**Kick-off: 5 t trackless transfer cart with a lift table**

An integrator that equips press shops and foundries needs a battery cart to carry dies, coils and castings between bays without rails. The operator walks beside it with a radio handset or a pendant, and the table sets the load down on stands. Sites differ, so the cart must arrive complete and run on ordinary indoor concrete. We plan 50 a year.

What it must do:
- Carry 5 t on a base of at least 0.6 x 0.8 m, with its centre of mass within 300 mm of the table's middle.
- Table at least 1.2 x 1.8 m. Loading surface no higher than 560 mm when down. Lift at least 180 mm, within 30 s.
- Travel loaded at 13 m/min or more, for 4 h of running per charge. 48 V, like the integrator's other carts. Recharge overnight from a 230 V, 16 A socket.
- Stay within 3.4 x 2.2 m and 4.8 t empty, and turn inside a clear circle of 6.5 m.
- Put no more than 35 kN on the floor at any corner, because of duct covers. Cope with 20 mm dips under one wheel. Keep 40 mm clear underneath.
- Be lifted empty by the site's 5 t crane, from points that don't stand out in traffic.
- Offer a stop button from both sides and from the control end. Stop function to PL d, EN ISO 13849-1.
- With no current, lower its load and be towed. Fitters will work under the raised table, so it needs a mechanical support.

Build cost should stay under EUR 28,000. We are a steel fabricator. At this volume there is no money for press tools or metal dies, and none of our machines takes a frame of this size whole.

The designer's answer:

**What the load and the floor ask**

I plan on 4.3 t empty, so 9.3 t or 91 kN loaded: 23 kN per corner. A load 300 mm to one side adds a moment of 49 kN x 0.3 m = 14.7 kN m. Pivoting on the spot, not straight running, set the drive torque; climbing out of a sharp dip asks more.

**Fitting a 200 mm lift under a low deck**

The cylinders are 367 mm tall with the table down, and the table's girders reach down to 240 mm above the floor. Straight beams above the axles would run through those girders, and straight beams at floor level run into the geared motors. So two box beams drop in the middle. They lie at 50 to 225 mm above the floor under the table, and rise to 300 mm at the front and 410 mm at the rear. The end decks are at 510 mm and the table at 490.

The shallowest section is at the rear, where the webs are 92 mm deep. With the load 300 mm to the rear it sees 52 kN x 0.3 m = 15.5 kN m. The four 20 mm webs alone would carry that at 137 MPa, and S355 of this thickness yields at 345.

A scissor lift would fill the middle of the well and push the battery into the ends, where the wheels are. Four cylinders in the corners leave the middle to the battery.

**Steering with two driven wheels**

Four steered drive units would crab sideways, but nobody asks for that, and they double the motors and add steering gear. The cost aim rules them out. Two driven wheels, 1500 mm apart, steer by their speed difference, and two casters follow.

Each caster has twin crowned wheels, which I estimate scrub at a mean radius of 16 mm. Swinging both from rest takes 2 x 0.6 x 22.8 kN x 16/150 x 2.35 m = 6.9 kN m. That is 690 N m per drive wheel. With the load 300 mm to the rear and the casters turned inward they carry 58 kN, which makes it 8.8 kN m, or 880 N m a wheel. A 1.75 kW motor gives 11.1 N m x 94 x 0.85 = 890 N m, and the reducer allows 1500 at peak.

Each drive wheel runs between two spherical roller bearings 235 mm apart. At 38 kN, the worst in a dip, its 60 mm axle bends at no more than 105 MPa, before the keyway's notch; fatigue there is still to be worked out. The reducer sits on the axle's end and carries no wheel load; an arm with a rubber bush takes its torque.

**Four corners on an uneven floor**

On a rigid chassis, a dip unloads a drive wheel and the steering goes with it. Both casters therefore hang on a rocker that tilts 2 degrees each way. A free rocker would leave the whole side moment to the drive wheels. Two spring buffers, preloaded to 20 kN at 305 mm from the pivot, hold it level up to 6.1 kN m. In a dip they shift up to 5 kN between the empty cart's drive wheels, which each carry 10.5 kN, so both keep their grip.

**Keeping the table level**

Table and load weigh 57 kN. Four 63 mm pistons carry that at 46 bar, plus 10 for the gear flow divider that keeps them in step; the relief opens at 62. With the load off centre, the worst corner reaches 72 bar, and its own valve holds 100.

The guide columns run with 2 mm of play and take side loads only. Proximity switches at each corner trigger a levelling push at each end of the stroke. Down, the table rests on four adjustable M20 bolts.

The ribs over the battery can be only 60 mm deep. Under the smallest base they see about 110 MPa.

**People, cranes and dead batteries**

Safety edges on both sills stop the lowering and back the table off. Four props swing up under the raised table, turned by a wrench through the sills. Four crane lugs slide 120 mm out of pockets and lock at both ends.

Without current, a hand pump feeds the rod sides: 4 x 1527 mm² x 200 mm / 25 cm³ is 49 strokes to lower the table. One lever releases both brakes for towing and opens the stop circuit.

**Battery, cables and hoses**

Level running takes about 0.8 kW. Twenty-four 250 Ah lead cells give 12 kWh and keep the 150 A peak to 0.6 of their capacity per hour. Lithium would save mass that the brief doesn't need saved, at a higher price.

Cables run beside the beams through grommets. Hoses cross the beams through 50 mm holes. The door's leads hang in loops that its opening takes up.

**Making fifty a year**

- Frame, table and rocker are mostly laser-cut plate and sawn bar, welded. Wheel pads are drilled from one jig after welding, and the rocker's hangers are bored by a fixture screwed to them, since we can't machine the whole frame.
- Skirts are 3 mm laser-cut sheet.
- Bearing housings and wheel cores are sand cast, which needs only patterns. Polyurethane treads are poured on to the cores.
- Axles and pins are turned from 42CrMo4.
- The pockets of the side stop buttons are printed in PA12.
- Motors, reducers, brakes, hydraulics, cells, charger and controls are bought, except for our own relay board.

**Building and servicing it**

Weld, tap and paint the frame. Bolt in the bench-built drives from below, then the rocker with its casters; shim the buffers with the rocker level. Fit columns, cylinders and pump, lower in the tray and cells, and bolt in the wired control box. Lower the table and pin the rods through its sides; the aprons shut the pins in. To change cells, unpin the table and crane it off.

**Check against the brief**

- 5 t, 300 mm off centre: missed so far. Steel and lift carry it by calculation, still to be tested; the caster treads are the weak spot, with up to 33 kN on a level floor, and 38 in a dip, on the 31 I expect of them.
- Table 1.32 x 2.0 m, surfaces at 490 and 510 mm, lift 200 mm: met.
- Setting down on stands: open. The load, or beams under it, must reach past the 2.0 m wide cart; the buyer has yet to say which.
- Lift time: met, 20 s plus at most 6 s of levelling.
- Speed: met, 15 m/min.
- 4 h on 48 V: 3.2 of 12 kWh on the level; to be tested with turns and lifts.
- Overnight charge: met, 250 Ah / 35 A is about 7 h plus the final taper.
- Size: met, 3.1 m over key and towing eye, 2.0 m wide.
- Mass: 4.3 t planned against 4.8, to be weighed.
- Turning circle: met, 5.9 m, twice the 2.93 m from mid-axle to a far corner.
- Corner load: about 33 kN at worst on a level floor, on a caster while the cart pivots. That is too near 35 to call met before each corner is weighed. Missed in a 20 mm dip, where a buffer can push one caster or drive wheel to about 38 kN. The buffers' preload must come down; how far has to be worked out, since the drive wheels then take more of a side load. I expect only 31 kN of a caster's treads, so they must be made wider, for 35 kN, and tested. The model below has neither the softer buffers, nor the wider treads, nor guards for the table's end gaps, and I won't release it before it has all three.
- 20 mm dips: the rocker follows 47 mm across the casters, but a sharp edge is missed. Climbing it takes up to 22 kN, and the reducers allow 2 x 1500 N m / 0.15 m = 20 kN. Stronger drives alone won't do: in reverse, with the load to the rear, the drive wheels carry only 33 kN and grip with 0.6 x 33 = 20 kN. Unless the buyer confirms gentler edges, the cart needs larger wheels and stronger drives before release.
- 40 mm clearance: met. The skirts and the control box clear 50, the screw heads in the box's floor 47 and the door 45, which leaves it 5 mm for the treads' sag and wear. A box that let its lower tier of switchgear slide straight in would hang at 30 and its door at 25, so that tier is lifted in over the box's lip.
- Crane points: they stay inside the body in traffic. I estimate 157 MPa in a lug against a yield of 335; to be tested.
- Stop buttons: met, four at the sides and one on the door.
- PL d: two channels and a rated relay; the whole circuit is to be validated.
- Lowering without current: provided, to be tested. The hand pump and the props are behind the lower skirts, with eight screws each.
- Towing: met by calculation, to be tested. One lever releases the brakes. A 20 mm plate between the rear ends of the box beams carries the towing eye, 2.78 m from the drive axle, where 8.8 / 2.78 = 3.2 kN sideways swings the casters. Pulling a wheel with 38 kN on it out of a 20 mm dip takes 38 x 0.58 = 22 kN. Over the 540 mm between the beams that is 3.0 kN m, and bends the plate, 100 mm deep, at 89 MPa. The bar is rigid, since nothing brakes the cart then. A plate under the eye limits towing to 15 m/min: at a walk, the wheels would turn the motors at four times their rated speed.
- Support under the table: met, four locking props. The whole 57 kN on one would shear its 25 mm shaft at about 65 MPa; C45 yields in shear at 175.
- Arriving complete: met. The receiver and the pendant's socket are no use alone, so the radio handset and the pendant come in a crate with the cart. So do the charging lead, the towing bar, the hand pump's lever and the props' wrench. The model leaves these loose parts out.
- Cost: not costed; parts and welding hours must be priced against the EUR 28,000 before release. Two drives, lead cells and welded plate serve it.

Other trade-offs: the 15 mm gaps at the table's ends are unguarded, so raising and lowering are hold-to-run. That doesn't save a second person's fingers, so the end decks need safety edges like the sills', with room left for the battery's gas. Laser-cut edges need deburring by hand before paint. The towing eye stands 62 mm out of the far end at knee height, so its corners are rounded. M8 x 20 screws would do for the switch brackets, but could be confused at the bench with the bearing covers' M8 x 25, so both take M8 x 25.

design.py (build123d, millimetres) builds the pieces and their assembly, and ends with product, the parts list, where each made piece names the folder of its shop programs. Its other words: bodies: what moves as one, the first standing still; joins: how the copies of a body hold; joints: a tree, each at 0 in the pose drawn; stops: copies that meet at the end of a range; couples: gears, screws, belts and cables; followers: pushed along until they touch; rolls: how it runs on the floor; cables: drawn only; order: each copy with the way it comes from, and how far; show: about six seconds of the product at work; along: threaded on before the wire is fixed; carries: the load of its use; yearly: how many are made in a year; spec: the ratings, loads, sizes and flows of such a product; drives: what moves each axis; tools: tool points with their payload. Part 1 of 5:

FILE: design.py
"""5 t trackless transfer cart with a lift table. x across, y along (control end at -y), z up."""
import math

from build123d import *


SIDES = (-1, 1)
FRONT, REAR, LEFT, RIGHT = -1, 1, -1, 1
UP, DOWN, AHEAD, BACK = (0, 0, 1), (0, 0, -1), (0, -1, 0), (0, 1, 0)
CUT = Mode.SUBTRACT
PITCH = {3: 0.5, 4: 0.7, 5: 0.8, 6: 1, 8: 1.25, 10: 1.5, 12: 1.75, 16: 2, 20: 2.5}
CLEAR = {3: 3.4, 4: 4.5, 5: 5.5, 6: 6.6, 8: 9, 10: 11, 12: 13.5, 16: 17.5}
LEAD_IN = 1
SLIP, RUNNING, PRESS = 0.04, 0.08, 0.05  # off or on the shaft's diameter
BALL_FIT, TAPER_FIT, THRUST_ROOM = 0.025, 0.06, 1  # interference of the casters' bearing seats, the middle of N7 for the wheels' turning outer rings; the thrust bearing's upper washer finds its own place
JOURNAL_FIT, BUSH_FIT, BUSH_PLAY = 0.015, 0.09, 0.2  # k5; a pressed bush closes by 0.07, which its play allows for

# Body
WIDTH, LENGTH, TOP, LOW = 2000, 3000, 510, 50
DECK_T, SKIN_T, OVERHANG = 8, 3, 5
UNDER = TOP - DECK_T
FRAME_X = WIDTH / 2 - OVERHANG - SKIN_T
SKIN_X = FRAME_X + SKIN_T / 2
END_Y = LENGTH / 2 - OVERHANG
WELL_Y, SILL_TOP = 675, 225
POST, RAIL_WALL, END_BEAM, END_BEAM_WALL = 40, 6, 70, 5
POST_X, POST_Y = FRAME_X - POST, END_Y - POST
END_BEAM_Y, END_BEAM_LOW = END_Y - END_BEAM, UNDER - END_BEAM
OPENING_X, SEAM = 265, 1

# Skirts: seams, screws, pockets, windows
SCREW_LOW, SCREW_MID, SCREW_TOP = 65, 260, UNDER - POST / 2
POCKET_Y = {FRONT: 855, REAR: 940}
POCKET_W, POCKET_LOW, POCKET_R, POCKET_T, POCKET_X = 170, 405, 15, 6, 900
TOP_SCREW_FROM_POCKET = 185
CUTOUT_Y, CUTOUT_Z = {FRONT: 1110, REAR: 935}, 262
STOP_Y, STOP_Z, STOP_PLATE, STOP_MOUTH, STOP_DEPTH, STOP_WALL = 1390, 392, (90, 95), (60, 64), 34, 3
STOP_SCREWS = [(a * 39, b * 41.5) for a in SIDES for b in SIDES]
MIDDLE_SCREW_Y = 255
LOWER_SCREWS = [(s * y, z) for s in SIDES for y in (MIDDLE_SCREW_Y, WELL_Y - 18) for z in (SCREW_LOW, SILL_TOP - 15)]
APRON_LOW = 236
APRON_SCREWS = [(s * y, z) for s in SIDES for y in (MIDDLE_SCREW_Y, 640) for z in (252, 468)]
ANGLE, ANGLE_T = 40, 6
PANEL_SCREW_X = (OPENING_X + 15, (OPENING_X + POST_X) / 2, POST_X - 15)
PANEL_SCREW_Z = (LOW + ANGLE / 2, END_BEAM_LOW - ANGLE / 2)
WINDOW_X = 420
SENSOR_WINDOW, ALARM_WINDOW = (56, 296, 332), (66, 290, 350)  # width, sill, head
BRACKET_W, BRACKET_T, BRACKET_DROP, BRACKET_REACH, BRACKET_SCREW, DEVICE_BACK = 48, 2, 22, 60, (14, 12), 32
SOCKET_AT, CONTROL_HOLE = (-355, 109), 22.5
INLET_AT, INLET_D, INLET_T, INLET_SCREW, INLET_WAY_D = (170, 140), 50, 3, 28, 100  # on the far side
INLET_LOOP_X, INLET_LOOP = 915, 160  # its leads lie in loops, so that the skirt can be laid down to reach the props
ANTENNA_AT = (150, 380)  # outside the far panel, clear of the towing eye

# Welded frame
RIB_T, WEB_T, FLANGE_T, HEAVY_T, FLOOR_T = 15, 20, 20, 25, 15
BEAM_IN, BEAM_OUT, KNEE_Y, KNEE_ANGLE = 270, 390, 800, 20
BEAM_END_LOW = {FRONT: 300, REAR: 410}  # the rocker passes under the rear ends
BEAM_X, FLANGE_W = (BEAM_IN + BEAM_OUT) / 2, BEAM_OUT - BEAM_IN - 2 * WEB_T
KNEE_SLOPE = math.tan(math.radians(KNEE_ANGLE))
KNEE_TOP = {end: KNEE_Y + (low - LOW) * KNEE_SLOPE for end, low in BEAM_END_LOW.items()}
END_FLANGE_Y = {end: round(y) - 26 for end, y in KNEE_TOP.items()}
BEAM_RIB_Y, END_RIB_Y, WELL_R = (140, 680), 1190, 8
BULKHEAD_Y, CROSS_BOX = WELL_Y + RIB_T, 55
BACK_Y = BULKHEAD_Y + CROSS_BOX + RIB_T / 2
SILL_X = FRAME_X - WEB_T
BAY_Y, BED_LOW = 380, 70
BED_TOP = BED_LOW + HEAVY_T
WAY_D, LANE_X, LANE_Z, HIGH_LANE, HIGH_WAY_D = 70, 440, 180, (428, 465), 40
HOSE_X, HOSE_Y, HOSE_Z, HOSE_WAY_D, PUMP_HOLE_D = 712, 430, 140, 50, 110
HOSE_LEVELS = (HOSE_Z - 11, HOSE_Z + 11)  # to the pistons, to the rods
OUTRIGGER_LOW, OUTRIGGER_Y, OUTRIGGER_EAR = 350, {end: y - 10 for end, y in POCKET_Y.items()}, (935, 415)
HEEL_Y, HEEL_LOW = 950, OUTRIGGER_LOW - 20  # the webs reach past the rear knee, and back the whole root of the outrigger
# Craned by two diagonal legs at 45 degrees, 4.3 t pull on an eye with 21 kN upward, 13 sideways and 16 inward:
# 157 MPa in the lug at its lock hole, against a yield of 335, 130 in the outer guide, 60 at the outrigger's root, and 82 of shear in the lock's pin.
LUG_EYE_X, LUG_EYE_Z, LUG_R, LUG_EYE, LUG_TRAVEL, LUG_PLAY = 948, 448, 40, 40, 120, 1
LUG_L, LUG_T, LUG_NOSE_T, LUG_SHOULDER_X, LUG_FILLET = 400, 50, 30, 895, 4  # the nose takes a 4.75 t bow shackle, jaw 32
LUG_Y = {end: y - (HEAVY_T + LUG_T) / 2 - LUG_PLAY for end, y in OUTRIGGER_Y.items()}
LUG_STOP_HEAD, LUG_LOCK_X = 16, 906
LUG_STOP_X = POCKET_X - HEAVY_T - LUG_STOP_HEAD / 2 - LUG_TRAVEL
LUG_GUIDE_X = (LUG_STOP_X - (LUG_STOP_HEAD + HEAVY_T) / 2, POCKET_X - HEAVY_T / 2)
LOCK_THREAD, LOCK_PIN, LOCK_HOLE, LOCK_REACH, LOCK_STROKE, LOCK_HEX = (24, 2), 16, 16.5, 10, 12, (27, 8)  # index plungers of the lugs and the props
SMALL_POST, RAIL_H, RAIL_T = 30, 30, 8
BULKHEAD_SCREW_Y = BULKHEAD_Y + SMALL_POST / 2
RAIL_SCREW_Y = (BULKHEAD_Y + SMALL_POST + POST_Y) / 2
CROSS_RIB_Y, OUTER_RIB_Y = (-1310, -900, 860), 1350
STOP_BLOCK = (80, 50, 15)
TOW_EYE_Y, TOW_EYE, TOW_W, TOW_DEPTH = 1532, 32, 70, 100  # for a towing bar's fork with a 30 mm pin

# Running gear
TRACK, AXLE_Y, WHEEL_D, WHEEL_W, CORE_D = 1500, 1250, 300, 130, 260
WHEEL_X, AXLE_Z = TRACK / 2, WHEEL_D / 2
RIM_IN, WHEEL_WEB, DRIVE_HUB, CASTER_HUB = 224, 24, 110, 126
HUB_BORE, JOURNAL, COLLAR, REDUCER_BORE = 60, 55, 68, 50
HUB_KEY, REDUCER_KEY = (18, 11, 7, 100), (14, 9, 5.5, 125)  # DIN 6885 A: width, height, depth in the shaft, length
AXLE_BEARING, AXLE_SEAL = (55, 100, 25), (68, 90, 10)  # 22211; DIN 3760
SPACER_L, FLOAT = 40, 1  # the inner bearing floats both ways; a ring locates the outer one
BEARING_S = WHEEL_W / 2 + SPACER_L + AXLE_BEARING[2] / 2  # s runs outboard along the axle from the wheel's middle
BEARING_END = BEARING_S + AXLE_BEARING[2] / 2
HOLLOW_S, HOLLOW_L, AXLE_NOSE = -BEARING_END - SPACER_L, 160, 14
HOUSING_H, HOUSING_W, BOSS_D, FOOT, HOUSING_WEB, LAND_X, CAST_STOCK = 160, 60, 150, (270, 25, 80), (120, 30), 88, 3
FOOT_BOLTS = [(a * 105, b * 20) for a in SIDES for b in SIDES]
DOWEL_X, DOWEL_D, DOWEL_L = 30, 10, 30
COVER_T, COVER_PCD, SEAL_LIP, SEAL_LIP_D = 10, 125, 4, 72
PAD_LOW, PAD_W, BEARER_Y = AXLE_Z + HOUSING_H, 330, 60
PAD_TOP = PAD_LOW + HEAVY_T
CASE_S, CASE_W, CASE_H, MOTOR_OFFSET, MOTOR_BOSS = HOLLOW_S - HOLLOW_L + 5, 150, 180, 250, 10
LAY_OFFSET, STAGE_RATIO = (100, 178), (4, 5, 4.7)  # from the output: 94 to 1 in all
MOTOR_S, MOTOR_L, MOTOR_D, MOTOR_FLANGE, BRAKE_L, ENCODER_L = CASE_S - MOTOR_BOSS, 280, 160, 176, 55, 35
MOTOR_BOLTS = [(a * 70, b * 70) for a in SIDES for b in SIDES]
BRAKE_SCREWS = [(a * 40, b * 40) for a in SIDES for b in SIDES]
ENCODER_SCREWS = [(-36, 0), (36, 0)]
ARM_BOLTS = [(a * 35, b * 35) for a in SIDES for b in SIDES]
ARM_EYE_Z, ARM_BUSH_D, ARM_BUSH_PROUD, LOCK_WASHER_T = 400, 40, 3, 3.4
ARM_X = WHEEL_X + CASE_S + CASE_W
WASHER_D, WASHER_T = 68, 10  # end washers span their bores; their M16 screws are tightened to 150 N m

TRAIL, CASTER_X, TWIN_W, TWIN_GAP, TREAD_CROWN = 150, 675, 60, 10, 200
TWIN_S, TWIN_OUT = (TWIN_W + TWIN_GAP) / 2, TWIN_W + TWIN_GAP / 2
SWIVEL_Y = AXLE_Y - TRAIL
CROWN_D, CROWN_LOW, CROWN_TOP, LEG_IN, LEG_BORE = 250, 310, 335, 75, 60
THRUST, TAPER, WHEEL_BEARING = (150, 190, 31), (50, 90, 22), (50, 90, 20)  # 51130; 30210; 6210
HEAD_D, HEAD_LOW, HEAD_TOP, HEAD_NECK, HEAD_PILOT, HEAD_PCD, TAPER_Z = 230, 340, 410, 215, 120, 170, 390
HEAD_GREASE_Z, CROWN_HOLES = 354, [(0, -55), (0, 55)]
KINGPIN_D, KINGPIN_HEAD, KINGPIN_TOP = 55, (68, 8), 424
LEG_OUT = LEG_IN + FLANGE_T
PIVOT_Z, PIVOT_D, ROCKER_GAP, ROCKER_TILT = 175, 60, 240, 2
ROCKER_LOW, ROCKER_TOP, ROCKER_END, ROCKER_WEB_X = 80, 382, (345, 460), 240
ROCKER_W = ROCKER_GAP + 2 * HEAVY_T
TUBE_D, BUSH_D, BUSH_L, BUSH_FLANGE, HANGER_GAP, SHIM_T = 100, 70, 60, (95, 4.5), 8, 3  # the shims are picked to leave 0.5 at each end
HANGER_OUT = ROCKER_W / 2 + HANGER_GAP + HEAVY_T
PIN_NOSE, PIN_TAIL, KEEPER_T, KEEPER_BITE, KEEPER_SCREWS = 5, 25, 8, 10, [(-35, 40), (35, 40)]
# Two preloaded buffers hold the rocker level up to 20 kN x 0.305 m = 6.1 kN m, so the casters share a load that stands to one side;
# an uneven floor overcomes them and still leaves the empty cart's drive wheels over half their load.
BUFFER_X, BUFFER_D, BUFFER_L, BUFFER_NOSE, BUFFER_STROKE = 305, 90, 130, 20, 12
BUFFER_LOW = BEAM_END_LOW[REAR] - BUFFER_NOSE - BUFFER_L
BUFFER_SHIM, BUFFER_THREAD = (100, 32, 6), 26  # size, slot and thickness of the pack: 2 to 10, picked with the rocker pinned and level

# Lift table
TABLE_Y, TABLE_TOP = 660, 490
TABLE_UNDER = TABLE_TOP - DECK_T
STROKE = 200
TABLE_LOW, GIRDER_IN, GIRDER_OUT = 240, 450, TABLE_Y - WEB_T  # the outer girders are flush with the deck, so no lip shears past the end decks
REST_AT, REST_H, REST_THREAD, REST_HEAD = (850, GIRDER_IN - WEB_T / 2), 105, 45, 12.5  # the table rests on four M20 bolts, each set 8 up or down and locked
LIFT_Y = (GIRDER_IN + GIRDER_OUT) / 2
VENT_H, VENTS = 8, {0: 160, 220: 160, 420: 140, 575: 120, 912: 90}  # x, width: 94 cm2 at each end, too low for a finger
HOIST_AT = [(s * 380, 440) for s in SIDES]  # M16, for swivel hoist rings
TABLE_RIB_X, TABLE_RIB_H, SLAT_X, SLAT_H = (330, 660), 150, 110, 60
CYLINDER_X, CYLINDER_BORE, ROD_D, BARREL_TOP, EYE_Z, EYE_W, EYE_PIN = 800, 63, 45, 380, 430, 56, 30
CYLINDER_BOLTS = [(a * 48, b * 48) for a in SIDES for b in SIDES]
CYLINDER_FOOT, CYLINDER_PILOT, CYLINDER_PORT, ROD_HEAD, ROD_FLOAT = 20, 30, (70, 32), 64, 3  # the rods float more than the guides, and so take no side load
RESERVE, SETTING = 5, 1.5  # stroke left when the table is on its stops; room to line up the cylinders before they are tightened
EDGE, EDGE_X, EDGE_GAP = (1300, 15, 10), SILL_X + 8, 8  # safety edge on each sill: the table's side stops this far above it, and the apron passes outside it
TABLE_FLANGE_X = 450
FORK_W, PIN_SHANK = EYE_W + 8, 40
LUG_OUT = FORK_W / 2 + FLANGE_T
# The cylinders alone keep the table level. Its short bushes let it tilt 40 mrad, so the columns take side loads and no tilting moment.
GUIDE_X, COLUMN_D, COLUMN_TOP, COLUMN_SPIGOT, COLUMN_NOSE, GUIDE_PLAY = 540, 60, 475, 50, (36, 50), 2
COLUMN_FOOT, FOOT_HUB, FOOT_PCD, FOOT_SETTING, FOOT_WASHER = (160, 20), 84, 120, 6, (13, 35, 5)
SLEEVE_D, SLEEVE_BORE, SLEEVE_LOW, GUIDE_BUSH, COLLAR_Z = 90, 70, 135, (74, 50), 355
SLEEVE_GREASE = GUIDE_BUSH[1] + 10
SWITCH_X, SWITCH_Z, SWITCH_T, SWITCH_SCREWS = GUIDE_X + 84, (SLEEVE_LOW + 4, SLEEVE_LOW + STROKE - 10), 4, [(28, -28), (28, 28)]
JUNCTION_X, JUNCTION, JUNCTION_PITCH, JUNCTION_SCREWS = 515, (30, 210, 20), 30, [(0, -98), (0, 98)]
PROP_L, PROP_W, PROP_TIP_R, PROP_LEAN, PROP_PLAY = 240, 60, 8, 5, 1  # from its pivot; its gap to the bulkhead when upright
PROP_X, PROP_Y, PROP_Z = 908, WELL_Y - PROP_LEAN - PROP_W / 2, 180
PROP_PIVOT, PROP_PIVOT_PLAY, PROP_FLAT, PROP_HEX, PROP_LOCK_R = 25, 0.4, 9.5, (30, 25), 60
PROP_FORK = 3 * HEAVY_T + 2 * PROP_PLAY  # over both brackets
PROP_WINDOW = (525, 665, 135, 205, 25)  # in the sill: y, z and corner radius
PROP_TIP = (PROP_L - PROP_TIP_R, PROP_W / 2 - PROP_TIP_R)
PROP_SWING = round(math.degrees(math.acos((PROP_Y + PROP_TIP_R - WELL_Y) / math.hypot(*PROP_TIP)) - math.atan2(PROP_TIP[1], PROP_TIP[0])), 1)
PACK_X, DIVIDER_X, DIVIDER_L, CHARGER_AT = -860, -620, 180, (700, -60)
PACK_SCREWS = [(a * 90, b * 25) for a in SIDES for b in SIDES]
DIVIDER_SCREWS = [(a * 44, b * 70) for a in SIDES for b in SIDES]
EARTH_AT = (880, 260)
CHARGER_SCREWS = [(a * 110, b * 120) for a in SIDES for b in SIDES]

# Battery
CELL, CELL_COLUMNS, CELL_ROWS, POLE_X, POLE_D, POLE_H = (158, 93, 320), 3, 8, 32.5, 24, 15
TRAY_T, TRAY_LOW, TRAY_PLAY, TRAY_LIP, TRAY_BOLT_Y = 6, 55, 6, 400, (-280, 0, 280)
TRAY_X, TRAY_Y = CELL[0] * CELL_COLUMNS / 2 + TRAY_PLAY, CELL[1] * CELL_ROWS / 2 + TRAY_PLAY
CELL_LOW = TRAY_LOW + TRAY_T
CELL_TOP = CELL_LOW + CELL[2]
SIDE_PACKER, END_PACKER, PACKER_LOW = (700, 150), (300, 280), CELL_LOW + 10
CLAMP_X, CLAMP_W, CLAMP_T, LINK_W, LINK_T, LINK_REACH = CELL[0] / 2, 30, 10, 25, 3, CELL[1] / 2 + 13

# Control box
DOOR_W, DOOR_LOW, DOOR_TOP, DOOR_DEPTH, DOOR_Y, SHEET_T = 480, 45, 410, 15, -1500, 2
DOOR_Z, DOOR_H = (DOOR_LOW + DOOR_TOP) / 2, DOOR_TOP - DOOR_LOW
CONTROL_Z, KNOB_Z, LEGEND_RISE, LATCH_Z, HINGE_X = 289, 225, 33, 88, 178
KEY_X, METER_X, DOOR_STOP_X, SELECTOR_X, METER_HOLE = -102, -39, 39, 102, 40.5
HINGE_AT, HINGE_SCREWS, LEAF_SCREWS, LEAF_TOP = (DOOR_Y - 1, DOOR_TOP + 5.5), [(0, 31), (0, 43)], [(-21, 10.5), (21, 10.5)], -0.5
DOOR_SWING = 180.5
BOX_W, BOX_H, BOX_FRONT, BOX_BACK, BOX_LIP = DOOR_W - 10, DOOR_H - 10, DOOR_Y + DOOR_DEPTH, -1230, 20
FRONT_T, LID_T, GASKET_T, CAM_T, CAM_W, CAM_RAMP = 6, 4, 14.5, 6, 32, (3, 7)  # the ramp's rise and angle
BOX_FLOOR = DOOR_Z - BOX_H / 2 + LID_T
RELEASE_AT, RELEASE_PIVOT, RELEASE_SWING, RELEASE_SCREWS = (170, -1440), (-10, 32), 60, [(0, -25), (0, 25)]
RELEASE_CAM, LIMIT, LIMIT_NOSE, LIMIT_STROKE = (28, 6, 12), (20, 50, 40), 10, 6  # the eccentric's diameter, throw and width; its limit switch
LIMIT_AT, LIMIT_Z, LIMIT_SCREWS = (RELEASE_AT[0] - 26, RELEASE_AT[1] + RELEASE_PIVOT[0] + RELEASE_CAM[0] / 2 + LIMIT_NOSE), 27.5, [(0, 8), (0, 42)]
EAR, EAR_Y, EAR_BOLT_X, EAR_BOLT_Y = (100, 50, 6, 130), -1335, 310, 45
GLAND_Y, GLAND_Z = -1400, (110, 160, 210)
ENTRY_Z, ENTRY_T, ENTRY_SCREWS = 262, 12, [(-219, 0), (219, 0), (0, -18), (0, 18)]
ENTRY = {"battery": (20, 11, 0), "release": (40, 5, 0), "encoder": (60, 6, 0), "brake": (95, 6, 0), "motor": (118, 14, 0), "a": (140, 9, 0), "b": (158, 9, 0),
         "c": (174, 6, 5), "d": (188, 6, 5), "e": (202, 6, 5), "f": (174, 6, -5), "g": (188, 6, -5), "h": (202, 6, -5)}  # x, cable, rise
STANDOFF_L, PLATE_T, PLATE_EDGES, PLATE_Z, DIN_Z = 12, 8, (210, 60, 243), 149, 335  # the plate's half width, lower and upper edge
PLATE_Y = BOX_BACK - STANDOFF_L - PLATE_T
PLATE_SCREWS = [(s * 72, z) for s in SIDES for z in (-70, 86)]  # the lower ones are reached over the box's lip
DIN_SCREW_X = 202
CONTROLLER_X, CONTACTOR_AT, FUSE_AT, BOARD_AT = 148, (-32, 108), (42, 108), (0, 188)
CONTROLLER_SCREWS = [(a * 53, b * 76) for a in SIDES for b in SIDES]
CONTACTOR_SCREWS, FUSE_SCREWS = [(-38, 0), (38, 0)], [(0, -36), (0, 36)]
BOARD, BOARD_STANDOFF = (160, 72, 1.6), 18
BOARD_SCREWS = [(a * 75, b * 31) for a in SIDES for b in SIDES]
BOARD_PLUGS = {"supply": (-58, 28), "stops": (-34, 28), "inputs": (8, 28), "contactor": (-56, -28), "brakes": (-28, -28), "lift": (14, -28), "alarms": (56, -28)}
DIN_DEVICES = {"Terminal strip": (-158, 70, 50), "Converter": (-101, 42, 75), "Branch breakers": (-52, 54, 70), "Isolator": (3, 54, 70),
               "Safety relay": (54, 45, 75), "PLC": (113, 72, 70), "Radio receiver": (172, 44, 60)}  # x, width, depth

# Test load
STACK_AT, STACK_TURN, BLOCK_SEAM = (170, 205), -7, 4
BLOCK, THICK_BLOCK, BLOCK_LUG, THICK_SHIFT = (865, 635, 234), (933, 610, 272), (105, 55), (-52, -12)


# ---------------------------------------------------------------- drawing aids

def rounding(before, corner, after, radius):
    """Start, middle and end of the arc that rounds a corner."""
    a, b = (before - corner).normalized(), (after - corner).normalized()
    half = math.radians(a.get_angle(b)) / 2
    run = radius / math.tan(half)
    return corner + a * run, corner + (a + b).normalized() * (radius / math.sin(half) - radius), corner + b * run


def outline(*points):
    """A face through corners (x, y) or (x, y, radius)."""
    at = [Vector(*p[:2]) for p in points]
    corners = [rounding(at[k - 1], at[k], at[(k + 1) % len(at)], p[2]) if p[2:] and p[2] else (at[k],) for k, p in enumerate(points)]
    edges = []
    for this, following in zip(corners, corners[1:] + corners[:1]):
        if len(this) == 3:
            edges.append(Edge.make_three_point_arc(*this))
        if (following[0] - this[-1]).length > 1e-6:
            edges.append(Edge.make_line(this[-1], following[0]))
    face = Face(Wire(edges))
    return face if face.normal_at().Z > 0 else -face


def both_halves(*points):
    """The outline whose right half runs through the points."""
    return outline(*points, *[(-p[0], *p[1:]) for p in reversed(points)])


def panel(x0, x1, y0, y1, radius=0):
    return outline((x0, y0, radius), (x1, y0, radius), (x1, y1, radius), (x0, y1, radius))


def folded(points, t, radius):
    """The section of sheet t thick along a centre line, with this inside bend radius."""
    at, sides = [Vector(*p) for p in points], []
    ways = [(b - a).normalized() for a, b in zip(at, at[1:])]
    for side in SIDES:
        row = []
        for p, a, b in zip(at, ways[:1] + ways, ways + ways[-1:]):
            out = Vector(-a.Y - b.Y, a.X + b.X) * (side * t / 2 / (1 + a.dot(b)))
            turn = a.cross(b).Z * side
            row.append(((p + out).X, (p + out).Y, 0 if abs(turn) < 1e-6 else radius + t * (turn < 0)))
        sides.append(row)
    return outline(*sides[0], *reversed(sides[1]))


def stepped(outside, inside=(), lead=LEAD_IN):
    """Half section of a round piece from (diameter, from, to) steps along z, with a lead-in on every edge."""
    raw = [(d / 2, z) for d, a, b in outside for z in (a, b)]
    if not inside:
        raw += [(0, outside[-1][2]), (0, outside[0][1])]
    raw += [(d / 2, z) for d, a, b in reversed(inside) for z in (b, a)]
    at, points = [Vector(*p) for p in raw], []
    for k, p in enumerate(at):
        a, b = at[k - 1] - p, at[(k + 1) % len(at)] - p
        size = min(lead, round(0.3 * min(a.length, b.length), 1))
        if p.X > 0 and b.cross(a).Z > 0 and size >= 0.3:
            points += [tuple(p + v.normalized() * size)[:2] for v in (a, b)]
        else:
            points.append((p.X, p.Y))
    return Plane.XZ * outline(*points)


def tapping(d, depth):
    """A blind tapped hole down from z = 0: thread, three more pitches of drilled hole, and the drill's point."""
    core, floor = (d - PITCH[d]) / 2, -depth - 3 * PITCH[d]
    section = outline((0, 0), (d / 2, 0), (d / 2, -depth), (core, -depth), (core, floor), (0, floor - 0.6 * core))
    return Solid.revolve(Plane.XZ * section, 360, Axis.Z)


def holes(d, points):
    with Locations(*points):
        Circle(d / 2, mode=CUT)


def slab(x0, x1, y0, y1, z0, z1, mode=Mode.ADD):
    with Locations((x0, y0, z0)):
        Box(x1 - x0, y1 - y0, z1 - z0, align=Align.MIN, mode=mode)


def stud(d, length, mode=Mode.ADD):
    Cylinder(d / 2, length, align=(Align.CENTER, Align.CENTER, Align.MIN), mode=mode)


def facing(origin, way):
    """A place whose z points this way; its y is up if the way is level."""
    way = Vector(way)
    return Location(Plane(origin, x_dir=(1, 0, 0) if abs(way.Z) > 0.9 else Vector(UP).cross(way), z_dir=way))


def circle_of(pcd, count=4, first=45):
    turns = [math.radians(first + 360 * k / count) for k in range(count)]
    return [(pcd / 2 * math.cos(a), pcd / 2 * math.sin(a)) for a in turns]


def moved(points, x, y):
    return [(x + a, y + b) for a, b in points]


# ---------------------------------------------------------------- welded frame

def plate(face, t, *drilled):
    """A flat plate about z = 0, with (diameter, points) holes."""
    with BuildPart() as p:
        with BuildSketch():
            add(face)
            for d, points in drilled:
                holes(d, points)
        extrude(amount=t / 2, both=True)
    return p.part


def flat_bar(length, w, t, d=0, points=()):
    """Flat bar along x, about its middle, with holes through its thickness."""
    with BuildPart() as p:
        Box(length, w, t)
        if points:
            with Locations(*points):
                Hole(d / 2)
    return p.part


def square_tube(x0, x1, size, wall, tapped=()):
    """Square tube along x, with M6 holes in its upper wall."""
    with BuildPart() as p:
        with BuildSketch(Plane.YZ.offset(x0)):
            RectangleRounded(size, size, wall + 1)
            RectangleRounded(size - 2 * wall, size - 2 * wall, 1, mode=CUT)
        extrude(amount=x1 - x0)
        for x in tapped:
            with Locations((x, 0, 0)):
                stud(6, size, CUT)
    return p.part


def post_bar(size, tapped):
    """Square bar along x from the skirts' edge to the deck, with blind M6 holes in its upper face."""
    with BuildPart() as p:
        slab(LOW, UNDER, -size / 2, size / 2, -size / 2, size / 2)
        with Locations(*[(x, 0, size / 2) for x in tapped]):
            add(tapping(6, 12), mode=CUT)
    return p.part


def angle_bar(length, w, h, t, d=0, points=()):
    """Angle along x about its middle, heel on the axis, with holes in the leg that lies along y."""
    with BuildPart() as p:
        with BuildSketch(Plane.YZ):
            add(outline((0, 0), (w, 0), (w, t), (t, t), (t, h), (0, h)))
        extrude(amount=length / 2, both=True)
        if points:
            with Locations(*points):
                Hole(d / 2)
    return p.part


def make_main_web():
    """Side of a box beam that drops under the table"""
    rise = {FRONT: [(KNEE_TOP[FRONT], BEAM_END_LOW[FRONT])],
            REAR: [(KNEE_Y + (HEEL_LOW - LOW) * KNEE_SLOPE, HEEL_LOW, 30), (HEEL_Y, HEEL_LOW, WELL_R), (HEEL_Y, BEAM_END_LOW[REAR], WELL_R)]}
    half = lambda e: [(e * y, *rest) for y, *rest in ((KNEE_Y, LOW), *rise[e], (END_BEAM_Y, BEAM_END_LOW[e]), (END_BEAM_Y, UNDER), (BULKHEAD_Y, UNDER), (BULKHEAD_Y, SILL_TOP, WELL_R))]
    return plate(outline(*half(REAR), *reversed(half(FRONT))), WEB_T, (HOSE_WAY_D, [(s * HOSE_Y, HOSE_Z) for s in SIDES]))


def make_top_flange():
    return flat_bar(2 * BULKHEAD_Y, FLANGE_W, FLANGE_T, 12, [(y, 0) for y in TRAY_BOLT_Y])


def make_bottom_flange():
    return flat_bar(2 * KNEE_Y, FLANGE_W, FLANGE_T)


def make_front_flange():
    middle = (END_FLANGE_Y[FRONT] + END_BEAM_Y) / 2
    return flat_bar(END_BEAM_Y - END_FLANGE_Y[FRONT], FLANGE_W, FLANGE_T, 10, [(-EAR_Y + s * EAR_BOLT_Y - middle, EAR_BOLT_X - BEAM_X) for s in SIDES])


def make_rear_flange():
    return flat_bar(END_BEAM_Y - END_FLANGE_Y[REAR], FLANGE_W, FLANGE_T)


KNEE_RISE = {end: low - LOW - FLANGE_T for end, low in BEAM_END_LOW.items()}
KNEE_L = {end: rise / math.cos(math.radians(KNEE_ANGLE)) for end, rise in KNEE_RISE.items()}


def knee(end):
    """Slanted piece of the flange, mitred level at both ends"""
    mitre = FLANGE_T / 2 * KNEE_SLOPE
    with BuildPart() as p:
        with BuildSketch():
            add(outline(*[(a * KNEE_L[end] / 2 + b * mitre, b * FLANGE_T / 2) for a, b in ((-1, -1), (1, -1), (1, 1), (-1, 1))]))
        extrude(amount=FLANGE_W / 2, both=True)
    return p.part


def make_beam_knee():
    return knee(FRONT)


def make_rear_knee():
    return knee(REAR)


def make_beam_rib():
    return flat_bar(SILL_TOP - LOW - 2 * FLANGE_T, FLANGE_W, RIB_T)


def make_beam_end_rib():
    return flat_bar(UNDER - BEAM_END_LOW[FRONT] - FLANGE_T, FLANGE_W, RIB_T)


def make_rear_end_rib():
    return flat_bar(UNDER - BEAM_END_LOW[REAR] - FLANGE_T, FLANGE_W, RIB_T)


def make_bulkhead():
    """End wall of the well; it drops over both beams."""
    gap, notch = 0.5, SILL_TOP + WELL_R
    wall = both_halves((BEAM_IN - gap, LOW), (BEAM_IN - gap, notch), (BEAM_OUT + gap, notch), (BEAM_OUT + gap, LOW), (FRAME_X, LOW), (FRAME_X, UNDER))
    return plate(wall, RIB_T, (WAY_D, [(x, LANE_Z) for x in (-LANE_X, 0, LANE_X)]))


def make_outer_back():
    """With the bulkhead, a flange and the deck it makes a box beam across the cart"""
    return plate(panel(BEAM_OUT, FRAME_X - RAIL_T, LOW, UNDER), RIB_T, (WAY_D, [(LANE_X, LANE_Z)]))


def make_middle_back():
    return plate(panel(-BEAM_IN, BEAM_IN, LOW, UNDER), RIB_T, (WAY_D, [(0, LANE_Z)]))


def make_outer_flange():
    return flat_bar(FRAME_X - SMALL_POST - BEAM_OUT, CROSS_BOX, FLANGE_T)


def make_middle_flange():
    return flat_bar(2 * BEAM_IN, CROSS_BOX, FLANGE_T)


def make_sill():
    """Behind the lower skirt, with hand holes to the hand pump and to both props, and a way for the inlet"""
    near, far, *rest = PROP_WINDOW
    with BuildSketch() as s:
        add(panel(-WELL_Y, WELL_Y, LOW, SILL_TOP))
        for e in SIDES:
            add(panel(e * near, e * far, *rest), mode=CUT)
    return plate(s.sketch, WEB_T, (6, LOWER_SCREWS), (INLET_WAY_D, [INLET_AT]), (PUMP_HOLE_D, [(0, HOSE_Z)]))


def make_bed_plate():
    """Seat of one cylinder and one guide column"""
    return plate(panel(BEAM_OUT, SILL_X, BAY_Y + RIB_T, WELL_Y), HEAVY_T,
                 (FOOT_HUB + FOOT_SETTING, [(GUIDE_X, LIFT_Y)]), (CYLINDER_PILOT, [(CYLINDER_X, LIFT_Y)]),
                 (12, moved(CYLINDER_BOLTS, CYLINDER_X, LIFT_Y) + moved(circle_of(FOOT_PCD), GUIDE_X, LIFT_Y)), (8, moved(SWITCH_SCREWS, SWITCH_X, LIFT_Y)))


def make_bed_web():
    return plate(panel(BEAM_OUT, SILL_X, LOW, SILL_TOP + 10), RIB_T, (WAY_D, [(LANE_X, LANE_Z), (HOSE_X, HOSE_Z)]))


def make_pump_floor():
    return plate(panel(-SILL_X, -BEAM_OUT, -BAY_Y, BAY_Y), FLOOR_T, (8, moved(PACK_SCREWS, PACK_X, 0) + moved(DIVIDER_SCREWS, DIVIDER_X, 0)), (4, moved(JUNCTION_SCREWS, -JUNCTION_X, 0)))


def make_charger_floor():
    return plate(panel(BEAM_OUT, SILL_X, -BAY_Y, BAY_Y), FLOOR_T, (8, moved(CHARGER_SCREWS, *CHARGER_AT) + [EARTH_AT]), (4, moved(JUNCTION_SCREWS, JUNCTION_X, 0)))


def make_axle_bearer():
    tip = WHEEL_X + PAD_W / 2
    return plate(outline((BEAM_OUT, PAD_TOP), (tip, PAD_TOP), (tip, UNDER), (BEAM_OUT, UNDER)), FLANGE_T)


def make_axle_tie():
    return plate(panel(-BEAM_IN, BEAM_IN, BEAM_END_LOW[FRONT] + FLANGE_T, UNDER), FLANGE_T)


def make_wheel_pad():
    """Seat of the two bearing housings of a drive wheel"""
    return plate(panel(-PAD_W / 2, PAD_W / 2, -FOOT[0] / 2, FOOT[0] / 2, 10), HEAVY_T,
                 (16, [(s * BEARING_S + across, along) for s in SIDES for along, across in FOOT_BOLTS]),
                 (DOWEL_D + SLIP, [(s * BEARING_S, t * DOWEL_X) for s in SIDES for t in SIDES]))


def make_torque_rib():
    return plate(panel(OUTRIGGER_Y[FRONT] + HEAVY_T / 2, AXLE_Y - BEARER_Y - FLANGE_T / 2, OUTRIGGER_LOW, UNDER), FLANGE_T, (16, [(AXLE_Y - MOTOR_OFFSET, ARM_EYE_Z)]))


def make_outrigger():
    """Carries the deck and the two guides of a lifting lug; its ear, in the pocket, holds the lug's lock"""
    tip, low = OUTRIGGER_EAR
    side = outline((BEAM_OUT, OUTRIGGER_LOW), (POCKET_X, OUTRIGGER_LOW), (POCKET_X, low, 5), (tip, low, 15), (tip, UNDER), (BEAM_OUT, UNDER))
    return plate(side, HEAVY_T, (HIGH_WAY_D, [HIGH_LANE]), (LOCK_THREAD[0], [(LUG_LOCK_X, LUG_EYE_Z)]))


def lug_guide(end):
    """A C that the outrigger closes at x = 0; its back is welded to the cross box, which takes most of the lug's load"""
    wide, back = LUG_T + 2 * LUG_PLAY, OUTRIGGER_Y[end] - HEAVY_T / 2 - BACK_Y - RIB_T / 2
    low, high = LUG_EYE_Z - LUG_R - LUG_PLAY, LUG_EYE_Z + LUG_R + LUG_PLAY
    return plate(outline((0, OUTRIGGER_LOW), (back, OUTRIGGER_LOW), (back, UNDER), (0, UNDER), (0, high), (wide, high), (wide, low), (0, low)), HEAVY_T)


def make_lug_guide():
    return lug_guide(FRONT)


def make_rear_lug_guide():
    return lug_guide(REAR)


def make_lifting_lug():
    """Lies in its pocket, and is drawn out until its eye stands clear of the deck's edge; a screw underneath stops it both ways.
    The lock's pin then snaps into the cross hole; with the lug pushed in, it stands before the shoulder."""
    nose, low, high = LUG_EYE_X + LUG_R, LUG_EYE_Z - LUG_R, LUG_EYE_Z + LUG_R
    with BuildPart() as p:
        add(plate(outline((nose - LUG_L, low), (nose, low, LUG_R), (nose, high, LUG_R), (nose - LUG_L, high)), LUG_T, (LOCK_HOLE, [(LUG_LOCK_X - LUG_TRAVEL, LUG_EYE_Z)])))
        with BuildSketch(Plane.XZ.offset(-LUG_EYE_Z)):
            for s in SIDES:
                add(panel(LUG_SHOULDER_X, nose + LUG_R, s * LUG_NOSE_T / 2, s * LUG_T, LUG_FILLET))
        extrude(amount=LUG_R + 1, both=True, mode=CUT)
        with Locations(*[facing((LUG_EYE_X, LUG_EYE_Z, s * LUG_NOSE_T / 2), (0, 0, s)) for s in SIDES]):
            CounterSinkHole(LUG_EYE / 2, LUG_EYE / 2 + LEAD_IN, counter_sink_angle=90)
        with Locations(facing((LUG_STOP_X, low, 0), AHEAD)):
            add(tapping(10, 20), mode=CUT)
    return p.part


def make_lifting_pocket():
    half, floor = (POCKET_W + POCKET_T) / 2, POCKET_LOW - POCKET_T / 2
    with BuildPart() as p:
        with BuildSketch(Plane.YZ.offset(POCKET_X)):
            add(folded([(-half, UNDER), (-half, floor), (half, floor), (half, UNDER)], POCKET_T, POCKET_R))
        extrude(amount=FRAME_X - POCKET_X)
    return p.part


def make_hanger():
    """Carries the rocker's pin between the beams"""
    side = both_halves((60, PIVOT_Z - 75, 60), (BEAM_IN, BEAM_END_LOW[REAR]), (BEAM_IN, UNDER))
    with BuildPart() as p:
        add(plate(side, HEAVY_T, (10, moved(KEEPER_SCREWS, 0, PIVOT_Z))))
        with Locations((0, PIVOT_Z, HEAVY_T / 2)):
            CounterSinkHole(PIVOT_D / 2, PIVOT_D / 2 + LEAD_IN, counter_sink_angle=90)
    return p.part


def make_cross_rib():
    return flat_bar(2 * BEAM_IN, END_BEAM, FLANGE_T)


def make_outer_rib():
    return flat_bar(POST_X - BEAM_OUT, END_BEAM, FLANGE_T)


def make_stop_block():
    return flat_bar(*STOP_BLOCK)


def make_towing_eye():
    """Lies between the beams' rear ends and under the end beam; its tongue reaches out through the far panel"""
    half = TOW_W / 2
    side = both_halves((BEAM_IN, END_BEAM_Y - TOW_DEPTH), (BEAM_IN, END_BEAM_Y), (half, END_BEAM_Y, 20), (half, TOW_EYE_Y + 30, 25))
    return plate(side, FLANGE_T, (TOW_EYE, [(0, TOW_EYE_Y)]))


def make_table_stop():
    """Square bar along x; it stands on the bed plate beside a cylinder, and is tapped for the bolt that the table rests on"""
    with BuildPart() as p:
        slab(0, REST_H, -POST / 2, POST / 2, -POST / 2, POST / 2)
        with Locations(facing((REST_H, 0, 0), (1, 0, 0))):
            add(tapping(20, REST_THREAD), mode=CUT)
    return p.part


def make_end_beam():
    return square_tube(-POST_X, POST_X, END_BEAM, END_BEAM_WALL)


def make_corner_post():
    return post_bar(POST, (SCREW_LOW, SCREW_MID, SCREW_TOP))


def make_bulkhead_post():
    return post_bar(SMALL_POST, (SCREW_LOW, SCREW_TOP))


def top_rail(end):
    return square_tube(POCKET_Y[end] + POCKET_W / 2 + POCKET_T, POST_Y, POST, RAIL_WALL, [POCKET_Y[end] + TOP_SCREW_FROM_POCKET])


def make_front_top_rail():
    return top_rail(FRONT)


def make_rear_top_rail():
    return top_rail(REAR)


def make_bottom_rail():
    return flat_bar(2 * (POST_Y - RAIL_SCREW_Y), RAIL_H, RAIL_T, 6, [(0, 0)])


def make_panel_rail():
    return angle_bar(POST_X - OPENING_X, ANGLE, ANGLE, ANGLE_T, 6, [(x - PANEL_SCREW_X[1], ANGLE / 2) for x in PANEL_SCREW_X])


def make_door_post():
    return angle_bar(END_BEAM_LOW - LOW - 2 * ANGLE, ANGLE, ANGLE, ANGLE_T)


def make_end_deck():
    return plate(panel(-WIDTH / 2, WIDTH / 2, WELL_Y, LENGTH / 2, 3), DECK_T)


# ---------------------------------------------------------------- skirts and panels

def wheel_cutout():
    """The wheel-shaped vent: hub, two rings held by bridges, and a bracket above them."""
    slot, bridge = 8, 10
    with BuildSketch() as s:
        for inner, outer, top in ((132, 132 + slot, 32), (78, 102, 8)):
            Circle(outer)
            Circle(inner, mode=CUT)
            with Locations((0, top)):
                Rectangle(2 * outer + 2, outer, align=(Align.CENTER, Align.MIN), mode=CUT)
        with PolarLocations(136, 2, 225, 180):
            Rectangle(3 * slot, bridge, mode=CUT)
        Rectangle(bridge, 300, mode=CUT)
        Circle(31)
        add(panel(-42, 42, 59, 96))
        for side in SIDES:
            add(outline(*[(side * x, y) for x, y in ((52, 96), (162, 96), (162, 48), (143, 38), (139, 45), (154, 53), (154, 88), (52, 88))]))
    return s.sketch


def skirt_screws(end):
    corner = END_Y - POST / 2
    return [(BULKHEAD_SCREW_Y, SCREW_LOW), (BULKHEAD_SCREW_Y, SCREW_TOP), (RAIL_SCREW_Y, SCREW_LOW), (POCKET_Y[end] + TOP_SCREW_FROM_POCKET, SCREW_TOP),
            (corner, SCREW_LOW), (corner, SCREW_MID), (corner, SCREW_TOP)]


def side_skirt(end):
    near, far, top = POCKET_Y[end] - POCKET_W / 2, POCKET_Y[end] + POCKET_W / 2, UNDER - SEAM
    with BuildPart() as p:
        with BuildSketch():
            add(outline((WELL_Y, LOW), (END_Y, LOW), (END_Y, top), (far, top), (far, POCKET_LOW, POCKET_R), (near, POCKET_LOW, POCKET_R), (near, top), (WELL_Y, top)))
            with Locations((CUTOUT_Y[end], CUTOUT_Z)):
                add(wheel_cutout(), mode=CUT)
            with Locations((STOP_Y, STOP_Z)):
                RectangleRounded(*[size + 2 * STOP_WALL + 1 for size in STOP_MOUTH], 6, mode=CUT)
            holes(CLEAR[4], moved(STOP_SCREWS, STOP_Y, STOP_Z))
            holes(CLEAR[6], skirt_screws(end))
        extrude(amount=SKIN_T / 2, both=True)
    return p.part


def make_front_skirt():
    return side_skirt(FRONT)


def make_rear_skirt():
    return side_skirt(REAR)


INLET_SCREWS = [(a * INLET_SCREW, b * INLET_SCREW) for a in SIDES for b in SIDES]


def make_lower_skirt():
    return plate(panel(SEAM - WELL_Y, WELL_Y - SEAM, LOW, SILL_TOP), SKIN_T, (CLEAR[6], LOWER_SCREWS))


def make_inlet_skirt():
    """The far side's lower skirt, with the charging inlet"""
    return plate(panel(SEAM - WELL_Y, WELL_Y - SEAM, LOW, SILL_TOP), SKIN_T, (CLEAR[6], LOWER_SCREWS), (INLET_D + 1, [INLET_AT]), (CLEAR[4], moved(INLET_SCREWS, *INLET_AT)))


def make_apron():
    return plate(panel(5 - TABLE_Y, TABLE_Y - 5, APRON_LOW, TABLE_UNDER - SEAM), SKIN_T, (CLEAR[6], APRON_SCREWS))


def end_panel(x0, x1, sides, *drilled):
    """Seen from outside, the sensor's window is on the left and the alarm's on the right."""
    with BuildSketch() as s:
        add(panel(x0, x1, LOW, END_BEAM_LOW - SEAM))
        for side in sides:
            width, sill, head = SENSOR_WINDOW if side == LEFT else ALARM_WINDOW
            add(panel(side * WINDOW_X - width / 2, side * WINDOW_X + width / 2, sill, head, 4), mode=CUT)
            holes(CLEAR[4], [(side * WINDOW_X + t * BRACKET_SCREW[0], sill - BRACKET_SCREW[1]) for t in SIDES])
            holes(CLEAR[6], [(side * x, z) for x in PANEL_SCREW_X for z in PANEL_SCREW_Z])
    return plate(s.sketch, SKIN_T, *drilled)

def make_sensor_panel():
    return end_panel(SEAM - POST_X, -OPENING_X, [LEFT], (CONTROL_HOLE, [SOCKET_AT]))


def make_alarm_panel():
    return end_panel(OPENING_X, POST_X - SEAM, [RIGHT])


def make_far_panel():
    """One panel across the far end, notched for the towing eye"""
    with BuildPart() as p:
        add(end_panel(SEAM - POST_X, POST_X - SEAM, SIDES, (16.5, [ANTENNA_AT])))
        slab(-TOW_W / 2 - 3, TOW_W / 2 + 3, END_BEAM_LOW - FLANGE_T - 3, END_BEAM_LOW, -SKIN_T, SKIN_T, CUT)
    return p.part


SHELF_TOP = 2 * BRACKET_T  # above the window's sill


def make_window_bracket():
    """Screwed on outside the panel; its shelf reaches in through the window. Origin on the sill's outer edge."""
    t = BRACKET_T
    with BuildPart() as p:
        with BuildSketch(Plane.YZ):
            add(folded([(-BRACKET_DROP, t / 2), (SHELF_TOP - t / 2, t / 2), (SHELF_TOP - t / 2, -BRACKET_REACH)], t, t))
        extrude(amount=BRACKET_W / 2, both=True)
        for side in SIDES:
            with Locations((side * BRACKET_SCREW[0], -BRACKET_SCREW[1], 0), facing((side * BRACKET_SCREW[0], 0, -DEVICE_BACK), BACK)):
                stud(CLEAR[4], SHELF_TOP, CUT)
    return p.part


def make_stop_pocket():
    """Sunk seat of a side stop button, so that nothing stands out of the skirt."""
    w, h = STOP_MOUTH
    with BuildPart() as p:
        with BuildSketch():
            RectangleRounded(*STOP_PLATE, 3)
            holes(CLEAR[4], STOP_SCREWS)
        extrude(amount=STOP_WALL)
        with BuildSketch():
            RectangleRounded(w + 2 * STOP_WALL, h + 2 * STOP_WALL, 6)
        extrude(amount=-STOP_DEPTH, taper=8)
        with BuildSketch(Plane.XY.offset(STOP_WALL)):
            RectangleRounded(w, h, 6)
        extrude(amount=-STOP_DEPTH, taper=8, mode=CUT)
        Hole(CONTROL_HOLE / 2)
    return p.part


# ---------------------------------------------------------------- lift table

def make_table_deck():
    return plate(panel(-WIDTH / 2, WIDTH / 2, -TABLE_Y, TABLE_Y, 3), DECK_T)


def make_table_side():
    """Behind the apron; it guides the lift pins, and takes hoist rings when the table is craned off"""
    return plate(panel(-TABLE_Y, TABLE_Y, SILL_TOP + EDGE[2] + EDGE_GAP, TABLE_UNDER), WEB_T, (6, APRON_SCREWS), (16, HOIST_AT), (PIN_SHANK + 1, [(s * LIFT_Y, EYE_Z) for s in SIDES]))


def make_table_girder():
    """Slots right under the deck let the battery's gas out of every bay, into the gaps at the table's ends"""
    with BuildSketch() as s:
        add(panel(-SILL_X, SILL_X, TABLE_LOW, TABLE_UNDER))
        for x, width in VENTS.items():
            with Locations(*{(-x, TABLE_UNDER), (x, TABLE_UNDER)}):
                RectangleRounded(width, 2 * VENT_H, 4, mode=CUT)
    return plate(s.sketch, WEB_T)


def make_table_rib():
    return flat_bar(2 * (GIRDER_IN - WEB_T), TABLE_RIB_H, RIB_T)


def make_table_slat():
    """Shallow rib over the battery"""
    return flat_bar(2 * (GIRDER_IN - WEB_T), SLAT_H, RIB_T)


def make_rod_lug():
    half = (GIRDER_OUT - GIRDER_IN) / 2
    with BuildPart() as p:
        add(plate(panel(-half, half, BARREL_TOP + 6, TABLE_UNDER), FLANGE_T))
        with Locations((0, EYE_Z, FLANGE_T / 2)):
            CounterSinkHole(EYE_PIN / 2, EYE_PIN / 2 + LEAD_IN, counter_sink_angle=90)
    return p.part


def make_sleeve_collar():
    half = (GIRDER_OUT - GIRDER_IN) / 2
    return plate(panel(-70, 70, -half, half), RIB_T, (SLEEVE_D + 0.2, [(0, 0)]))


def make_table_flange():
    """Closes a pair of girders to a box between the guides"""
    half = (GIRDER_OUT - GIRDER_IN) / 2
    return plate(panel(-TABLE_FLANGE_X, TABLE_FLANGE_X, -half, half), RIB_T)


def make_thrust_block():
    """The rod's head pushes on it; the pin only keeps the two together"""
    return flat_bar(ROD_HEAD + 16, FORK_W, TABLE_UNDER - EYE_Z - ROD_HEAD / 2)


def make_guide_sleeve():
    length, (seat, seat_l) = TABLE_UNDER - SLEEVE_LOW, GUIDE_BUSH
    with BuildPart() as p:
        revolve(stepped([(SLEEVE_D, 0, length)], [(seat, 0, seat_l), (SLEEVE_BORE, seat_l, length)]), Axis.Z)
        with Locations(facing((0, 0, length - 40), (1, 0, 0))):
            stud(8, SLEEVE_D, CUT)  # vent
        with Locations(facing((0, 0, SLEEVE_GREASE), (1, 0, 0))):
            stud(6, SLEEVE_D, CUT)  # grease nipple
    return p.part


def make_guide_bush():
    with BuildPart() as p:
        revolve(stepped([(GUIDE_BUSH[0] + BUSH_FIT, 0, GUIDE_BUSH[1])], [(COLUMN_D + GUIDE_PLAY, 0, GUIDE_BUSH[1])]), Axis.Z)
    return p.part


COLUMN_LOW = BED_TOP + COLUMN_FOOT[1]
COLUMN_SHAFT = (COLUMN_D, 0, COLUMN_TOP - COLUMN_LOW)


def tapered(d, tip, length, start, end):
    """Half section that leaves a bar of diameter d whole, but for a nose this long at z = end."""
    back = (d - tip) / 2 / length
    return Plane.XZ * outline((0, start), (tip / 2 + back * abs(end - start), start), (tip / 2, end), (0, end))


def make_guide_column():
    """Pressed and screwed into its foot; the nose leads the table on from 12 mm aside"""
    spigot = HEAVY_T + COLUMN_FOOT[1] - 2
    with BuildPart() as p:
        revolve(stepped([(COLUMN_SPIGOT + PRESS, -spigot, 0), COLUMN_SHAFT]), Axis.Z)
        revolve(tapered(COLUMN_D, *COLUMN_NOSE, -spigot, COLUMN_SHAFT[2]), Axis.Z, mode=Mode.INTERSECT)
        with Locations(facing((0, 0, -spigot), DOWN)):
            add(tapping(16, 36), mode=CUT)
    return p.part


def make_column_foot():
    """Shifts 3 mm each way on the bed plate, and is tightened from above with the table on its props"""
    d, t = COLUMN_FOOT
    with BuildPart() as p:
        revolve(stepped([(FOOT_HUB, -HEAVY_T, 0), (d, 0, t)], [(COLUMN_SPIGOT, -HEAVY_T, t)]), Axis.Z)
        with Locations(*circle_of(FOOT_PCD)):
            stud(12 + FOOT_SETTING, t, CUT)
    return p.part


def make_prop():
    """Lies along the sill with its wing on the bed plate, and swings up against the bulkhead, under the raised table's girder.
    Its lock snaps into a hole at each end of the swing"""
    r, wing = PROP_W / 2, BED_TOP - PROP_Z
    with BuildSketch() as bore:
        Circle(PROP_PIVOT / 2)
        add(panel(-r, r, PROP_FLAT, r), mode=CUT)
    with BuildSketch() as s:
        add(outline((-r, r, r), (-r, wing, r), (PROP_LOCK_R, wing, 10), (PROP_LOCK_R + 50, -r, 20), (PROP_L, -r, PROP_TIP_R), (PROP_L, r, PROP_TIP_R)))
        add(bore.sketch, mode=CUT)
        with PolarLocations(PROP_LOCK_R, 2, -PROP_SWING, PROP_SWING, endpoint=True):
            Circle(LOCK_HOLE / 2, mode=CUT)
    return plate(s.sketch, HEAVY_T)


def make_prop_bracket():
    """Two, welded on a mandrel into the corner of bed plate and bulkhead, make a prop's fork; the outer one holds the lock"""
    lock, top = PROP_Y - PROP_LOCK_R, PROP_Z + 35
    side = outline((lock - 35, BED_TOP), (WELL_Y, BED_TOP), (WELL_Y, top), (lock - 35, top, 30))
    return plate(side, HEAVY_T, (PROP_PIVOT, [(PROP_Y, PROP_Z)]), (LOCK_THREAD[0], [(lock, PROP_Z)]))


PROP_SHAFT_L, PROP_FLAT_END, PROP_COLLAR = PROP_FORK + PROP_PLAY, -HEAVY_T, 4


def prop_shaft_blank():
    return round_part([(PROP_PIVOT - PROP_PIVOT_PLAY, -PROP_SHAFT_L, 0), (PROP_HEX[0] + 4, 0, PROP_HEX[1])])


def make_prop_shaft():
    """A socket wrench turns it from outside the sill; its flat takes the prop along"""
    flats, head = PROP_HEX
    with BuildPart() as p:
        add(prop_shaft_blank())
        with BuildSketch(Plane.XY.offset(PROP_COLLAR)):
            Circle(flats)
            RegularPolygon(flats / 2, 6, major_radius=False, mode=CUT)
        extrude(amount=head, mode=CUT)
        slab(-PROP_PIVOT, PROP_PIVOT, PROP_FLAT - BUSH_PLAY / 2, PROP_PIVOT, -PROP_SHAFT_L, PROP_FLAT_END, CUT)
        with Locations(facing((0, 0, -PROP_SHAFT_L), DOWN)):
            add(tapping(10, 20), mode=CUT)
    return p.part


def make_lift_pin():
    """Its shank reaches out to the apron, which shuts it in; it is drawn by an M10 bolt in its end"""
    tip, end = -2 * LUG_OUT - 14, FRAME_X - 0.5 - CYLINDER_X - LUG_OUT
    with BuildPart() as p:
        revolve(stepped([(EYE_PIN - RUNNING, tip, 0), (PIN_SHANK, 0, end)]), Axis.Z)
        revolve(tapered(EYE_PIN, EYE_PIN - 8, 12, end, tip), Axis.Z, mode=Mode.INTERSECT)
        with Locations((0, 0, end)):
            add(tapping(10, 20), mode=CUT)
    return p.part
